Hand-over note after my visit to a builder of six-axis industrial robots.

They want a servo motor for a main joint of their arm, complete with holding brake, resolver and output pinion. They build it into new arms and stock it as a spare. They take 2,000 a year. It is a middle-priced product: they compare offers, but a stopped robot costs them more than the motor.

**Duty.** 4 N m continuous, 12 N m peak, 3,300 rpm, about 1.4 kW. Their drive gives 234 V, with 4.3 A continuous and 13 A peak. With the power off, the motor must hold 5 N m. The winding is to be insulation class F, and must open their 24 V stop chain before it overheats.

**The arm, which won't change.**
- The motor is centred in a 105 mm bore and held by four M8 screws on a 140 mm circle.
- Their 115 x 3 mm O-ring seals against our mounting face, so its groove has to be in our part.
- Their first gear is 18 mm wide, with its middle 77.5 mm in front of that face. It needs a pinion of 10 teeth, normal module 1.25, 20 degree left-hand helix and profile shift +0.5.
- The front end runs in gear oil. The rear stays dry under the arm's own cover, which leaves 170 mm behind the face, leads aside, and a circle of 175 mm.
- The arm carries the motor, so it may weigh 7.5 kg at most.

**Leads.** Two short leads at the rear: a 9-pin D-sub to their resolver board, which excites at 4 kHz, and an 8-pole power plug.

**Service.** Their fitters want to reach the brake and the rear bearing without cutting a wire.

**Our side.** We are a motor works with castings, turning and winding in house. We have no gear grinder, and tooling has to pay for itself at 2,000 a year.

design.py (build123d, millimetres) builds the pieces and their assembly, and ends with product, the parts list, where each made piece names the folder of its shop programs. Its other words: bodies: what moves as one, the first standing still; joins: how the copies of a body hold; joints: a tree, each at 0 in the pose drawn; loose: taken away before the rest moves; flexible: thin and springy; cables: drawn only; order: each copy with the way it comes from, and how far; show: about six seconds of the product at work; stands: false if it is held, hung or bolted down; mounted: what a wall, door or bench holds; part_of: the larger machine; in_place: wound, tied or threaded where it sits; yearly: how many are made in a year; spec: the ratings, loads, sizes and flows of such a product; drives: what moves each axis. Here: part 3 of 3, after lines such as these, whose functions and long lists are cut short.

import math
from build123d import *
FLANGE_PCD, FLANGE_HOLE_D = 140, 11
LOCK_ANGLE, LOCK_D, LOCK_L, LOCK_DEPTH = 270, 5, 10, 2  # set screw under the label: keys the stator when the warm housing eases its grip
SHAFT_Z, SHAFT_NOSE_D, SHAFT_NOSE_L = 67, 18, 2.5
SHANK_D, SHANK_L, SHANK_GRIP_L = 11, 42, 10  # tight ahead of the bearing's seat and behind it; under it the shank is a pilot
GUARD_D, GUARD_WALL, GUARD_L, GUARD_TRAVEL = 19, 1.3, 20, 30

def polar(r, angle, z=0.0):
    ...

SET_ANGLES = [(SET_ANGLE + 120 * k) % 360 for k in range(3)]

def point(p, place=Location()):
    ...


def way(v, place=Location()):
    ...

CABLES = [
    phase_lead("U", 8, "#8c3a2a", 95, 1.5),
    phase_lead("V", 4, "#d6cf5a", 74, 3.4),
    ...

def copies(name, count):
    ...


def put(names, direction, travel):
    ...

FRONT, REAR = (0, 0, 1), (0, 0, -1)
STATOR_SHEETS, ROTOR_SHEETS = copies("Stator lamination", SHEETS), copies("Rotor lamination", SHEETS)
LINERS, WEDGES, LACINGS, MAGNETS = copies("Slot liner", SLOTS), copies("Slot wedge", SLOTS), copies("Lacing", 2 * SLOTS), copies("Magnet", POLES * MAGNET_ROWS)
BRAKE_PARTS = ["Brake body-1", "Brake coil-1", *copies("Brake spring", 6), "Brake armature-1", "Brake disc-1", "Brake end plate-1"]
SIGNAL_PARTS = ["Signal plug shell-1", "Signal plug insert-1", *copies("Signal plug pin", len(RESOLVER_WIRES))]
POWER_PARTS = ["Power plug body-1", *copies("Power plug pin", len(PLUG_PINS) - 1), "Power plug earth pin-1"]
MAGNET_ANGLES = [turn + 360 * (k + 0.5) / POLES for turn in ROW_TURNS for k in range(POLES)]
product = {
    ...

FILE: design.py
    "joints": [
        # The shaft turns only while the brake has its 24 V; the armature's lift of 0.2 is no joint here
        {"name": "shaft", "type": "hinge", "on": "frame", "moves": "rotor", "at": point((0, 0, 0)), "axis": way(REAR)},
        # The shipping guard sticks on the teeth, and is pulled off before the motor is fitted.
        {"name": "guard", "type": "slide", "on": "rotor", "moves": "guard", "at": point((0, 0, SHAFT_Z)), "axis": way(FRONT), "range": [0, GUARD_TRAVEL], "loose": True},
    ],

    # With the magnets at 100 C the winding gives 4.3 N m at 4.3 A and 12.6 N m at 13 A. On 234 V it holds the rated torque to 3300 rpm and the peak to 2900.
    # All three phases drive all 24 magnets; one of each is named
    "drives": [{"joint": "shaft", "by": ["Winding W-1", "Magnet-7"], "rated": 4, "peak": 12, "speed": 3300 * 6, "brake": True}],
    "cables": CABLES,
    "order": [
        {"put": ["Housing-1"]},
        {"group": "stator", "steps": [
            {"put": STATOR_SHEETS[:1]},
            *[put(sheet, FRONT, 5) for sheet in STATOR_SHEETS[1:]],
            put(LINERS, FRONT, 80),
            put(WEDGES, FRONT, 80),  # the inserter draws each wedge in together with its coil
            *[{"put": [f"Winding {phase}-1"], "in_place": "wound"} for phase in "UV"],
            {"put": copies("Phase tape", 2), "in_place": "wound"},
            {"put": ["Winding W-1"], "in_place": "wound"},
            put([*copies("Thermistor", 3), "Star splice-1"], REAR, 10),
            {"put": LACINGS, "in_place": "tied"},
            {"put": ["Lead sleeve-1"], "in_place": "threaded"},
        ]},
        put("@stator", REAR, 125),  # into the hot housing; the greased bearing follows through its bore when both have cooled
        put("Stator lock screw-1", polar(1, LOCK_ANGLE), 15),
        put(["Front bearing outer ring-1", "Front bearing inner ring-1"], REAR, 145),
        put("Bearing lock ring-1", REAR, 130),  # both threads degreased, with thread lock, which cures before the rotor goes in
        put("Dowel-1", REAR, 12),
        {"group": "rotor", "steps": [
            {"put": ["Shaft-1"]},
            put("Balance plate-1", REAR, 170),
            put("Core key-1", (1, 0, 0), 10),
            *[put(sheet, REAR, 170) for sheet in ROTOR_SHEETS],
            put("Balance plate-2", REAR, 100),
            *[put(magnet, polar(1, angle), 10) for magnet, angle in zip(MAGNETS, MAGNET_ANGLES)],
            {"put": ["Rotor band-1"], "in_place": "wound"},
            put("Pinion-1", FRONT, SHANK_L + 3),
            put("Key-1", (1, 0, 0), 10),
            put("Brake hub-1", REAR, 75),
            put("Shaft circlip-2", REAR, 55),
            put(["Rear bearing outer ring-1", "Rear bearing inner ring-1"], REAR, 40),
            put("Resolver key-1", (1, 0, 0), 10),
        ]},  # the rotor is balanced to G2.5 by shallow holes in its two plates, which differ from rotor to rotor
        put("@rotor", REAR, 180),  # on a guide against the magnets' pull, with a sleeve under the bearing's inner ring
        put("Shim ring-1", FRONT, 40),
        put("Shaft circlip-1", FRONT, 40),
        put("Shaft seal-1", FRONT, 35),
        {"group": "cover", "steps": [
            {"put": ["Rear cover-1"]},
            put("Dowel-2", REAR, 12),
            put("Earth terminal-1", FRONT, 40),
            put("Earth washer-1", FRONT, 40),
            put("Earth screw-1", FRONT, 45),
            put(BRAKE_PARTS, FRONT, 35),
            put(copies("Brake screw", 3), FRONT, 40),
            put("Cover O-ring-1", FRONT, 8),
        ]},
        # The stator's leads are passed down the channel and out of the open exit first, and are drawn through as the cover goes on.
        # The brake has its 24 V meanwhile, so that the disc floats onto the hub's teeth.
        put("@cover", REAR, 75),
        put(copies("Cover screw", 4), REAR, 60),
        put("Grommet-1", REAR, 10),  # threaded on the wires outside
        put("Wave spring-1", REAR, 30),
        put("Resolver housing-1", REAR, 30),
        put(copies("Resolver housing screw", 3), REAR, 35),
        put(["Resolver stator-1", "Resolver rotor-1"], REAR, 20),
        put("Resolver washer-1", REAR, 5),
        put("Resolver screw-1", REAR, 15),
        # Keys and dowels bring the resolver within 2 degrees of its zero. Direct current through two phases aligns the rotor; the stator is turned to null, and locked.
        *[put(screw, polar(1, angle), 12) for screw, angle in zip(copies("Set screw", 3), SET_ANGLES)],
        put("Lead clip-1", REAR, 30),
        put("Lead clip screw-1", REAR, 30),
        {"put": ["Signal sleeve-1", "Power sleeve-1"], "in_place": "threaded"},
        # Each pin is crimped to its wire and clicked into its plug; here a plug goes on as one
        put(SIGNAL_PARTS, (0, -1, 0), 20),
        put(POWER_PARTS, REAR, 20),
        put("Label-1", (0, -1, 0), 20),
        put("Pinion guard-1", FRONT, 25),
    ],
    "show": [
        {"move": {"guard": GUARD_TRAVEL}, "seconds": 1},
        {"move": {"shaft": 720}, "seconds": 2.2},
        {"move": {"shaft": 630}, "seconds": 0.8},
        {"move": {"shaft": 0}, "seconds": 2},
    ],
    "stands": False,
    "mounted": ["Housing-1"],
    "part_of": "six-axis industrial robot",
    "spec": {
        "grams": 6500,
        "volts": 234,
        "watts": 1400,
        "mates": [["Housing-1", f"PCD {FLANGE_PCD}"]],
        "loads": [{"joint": "shaft", "newton_metres": 12}],
    },
}
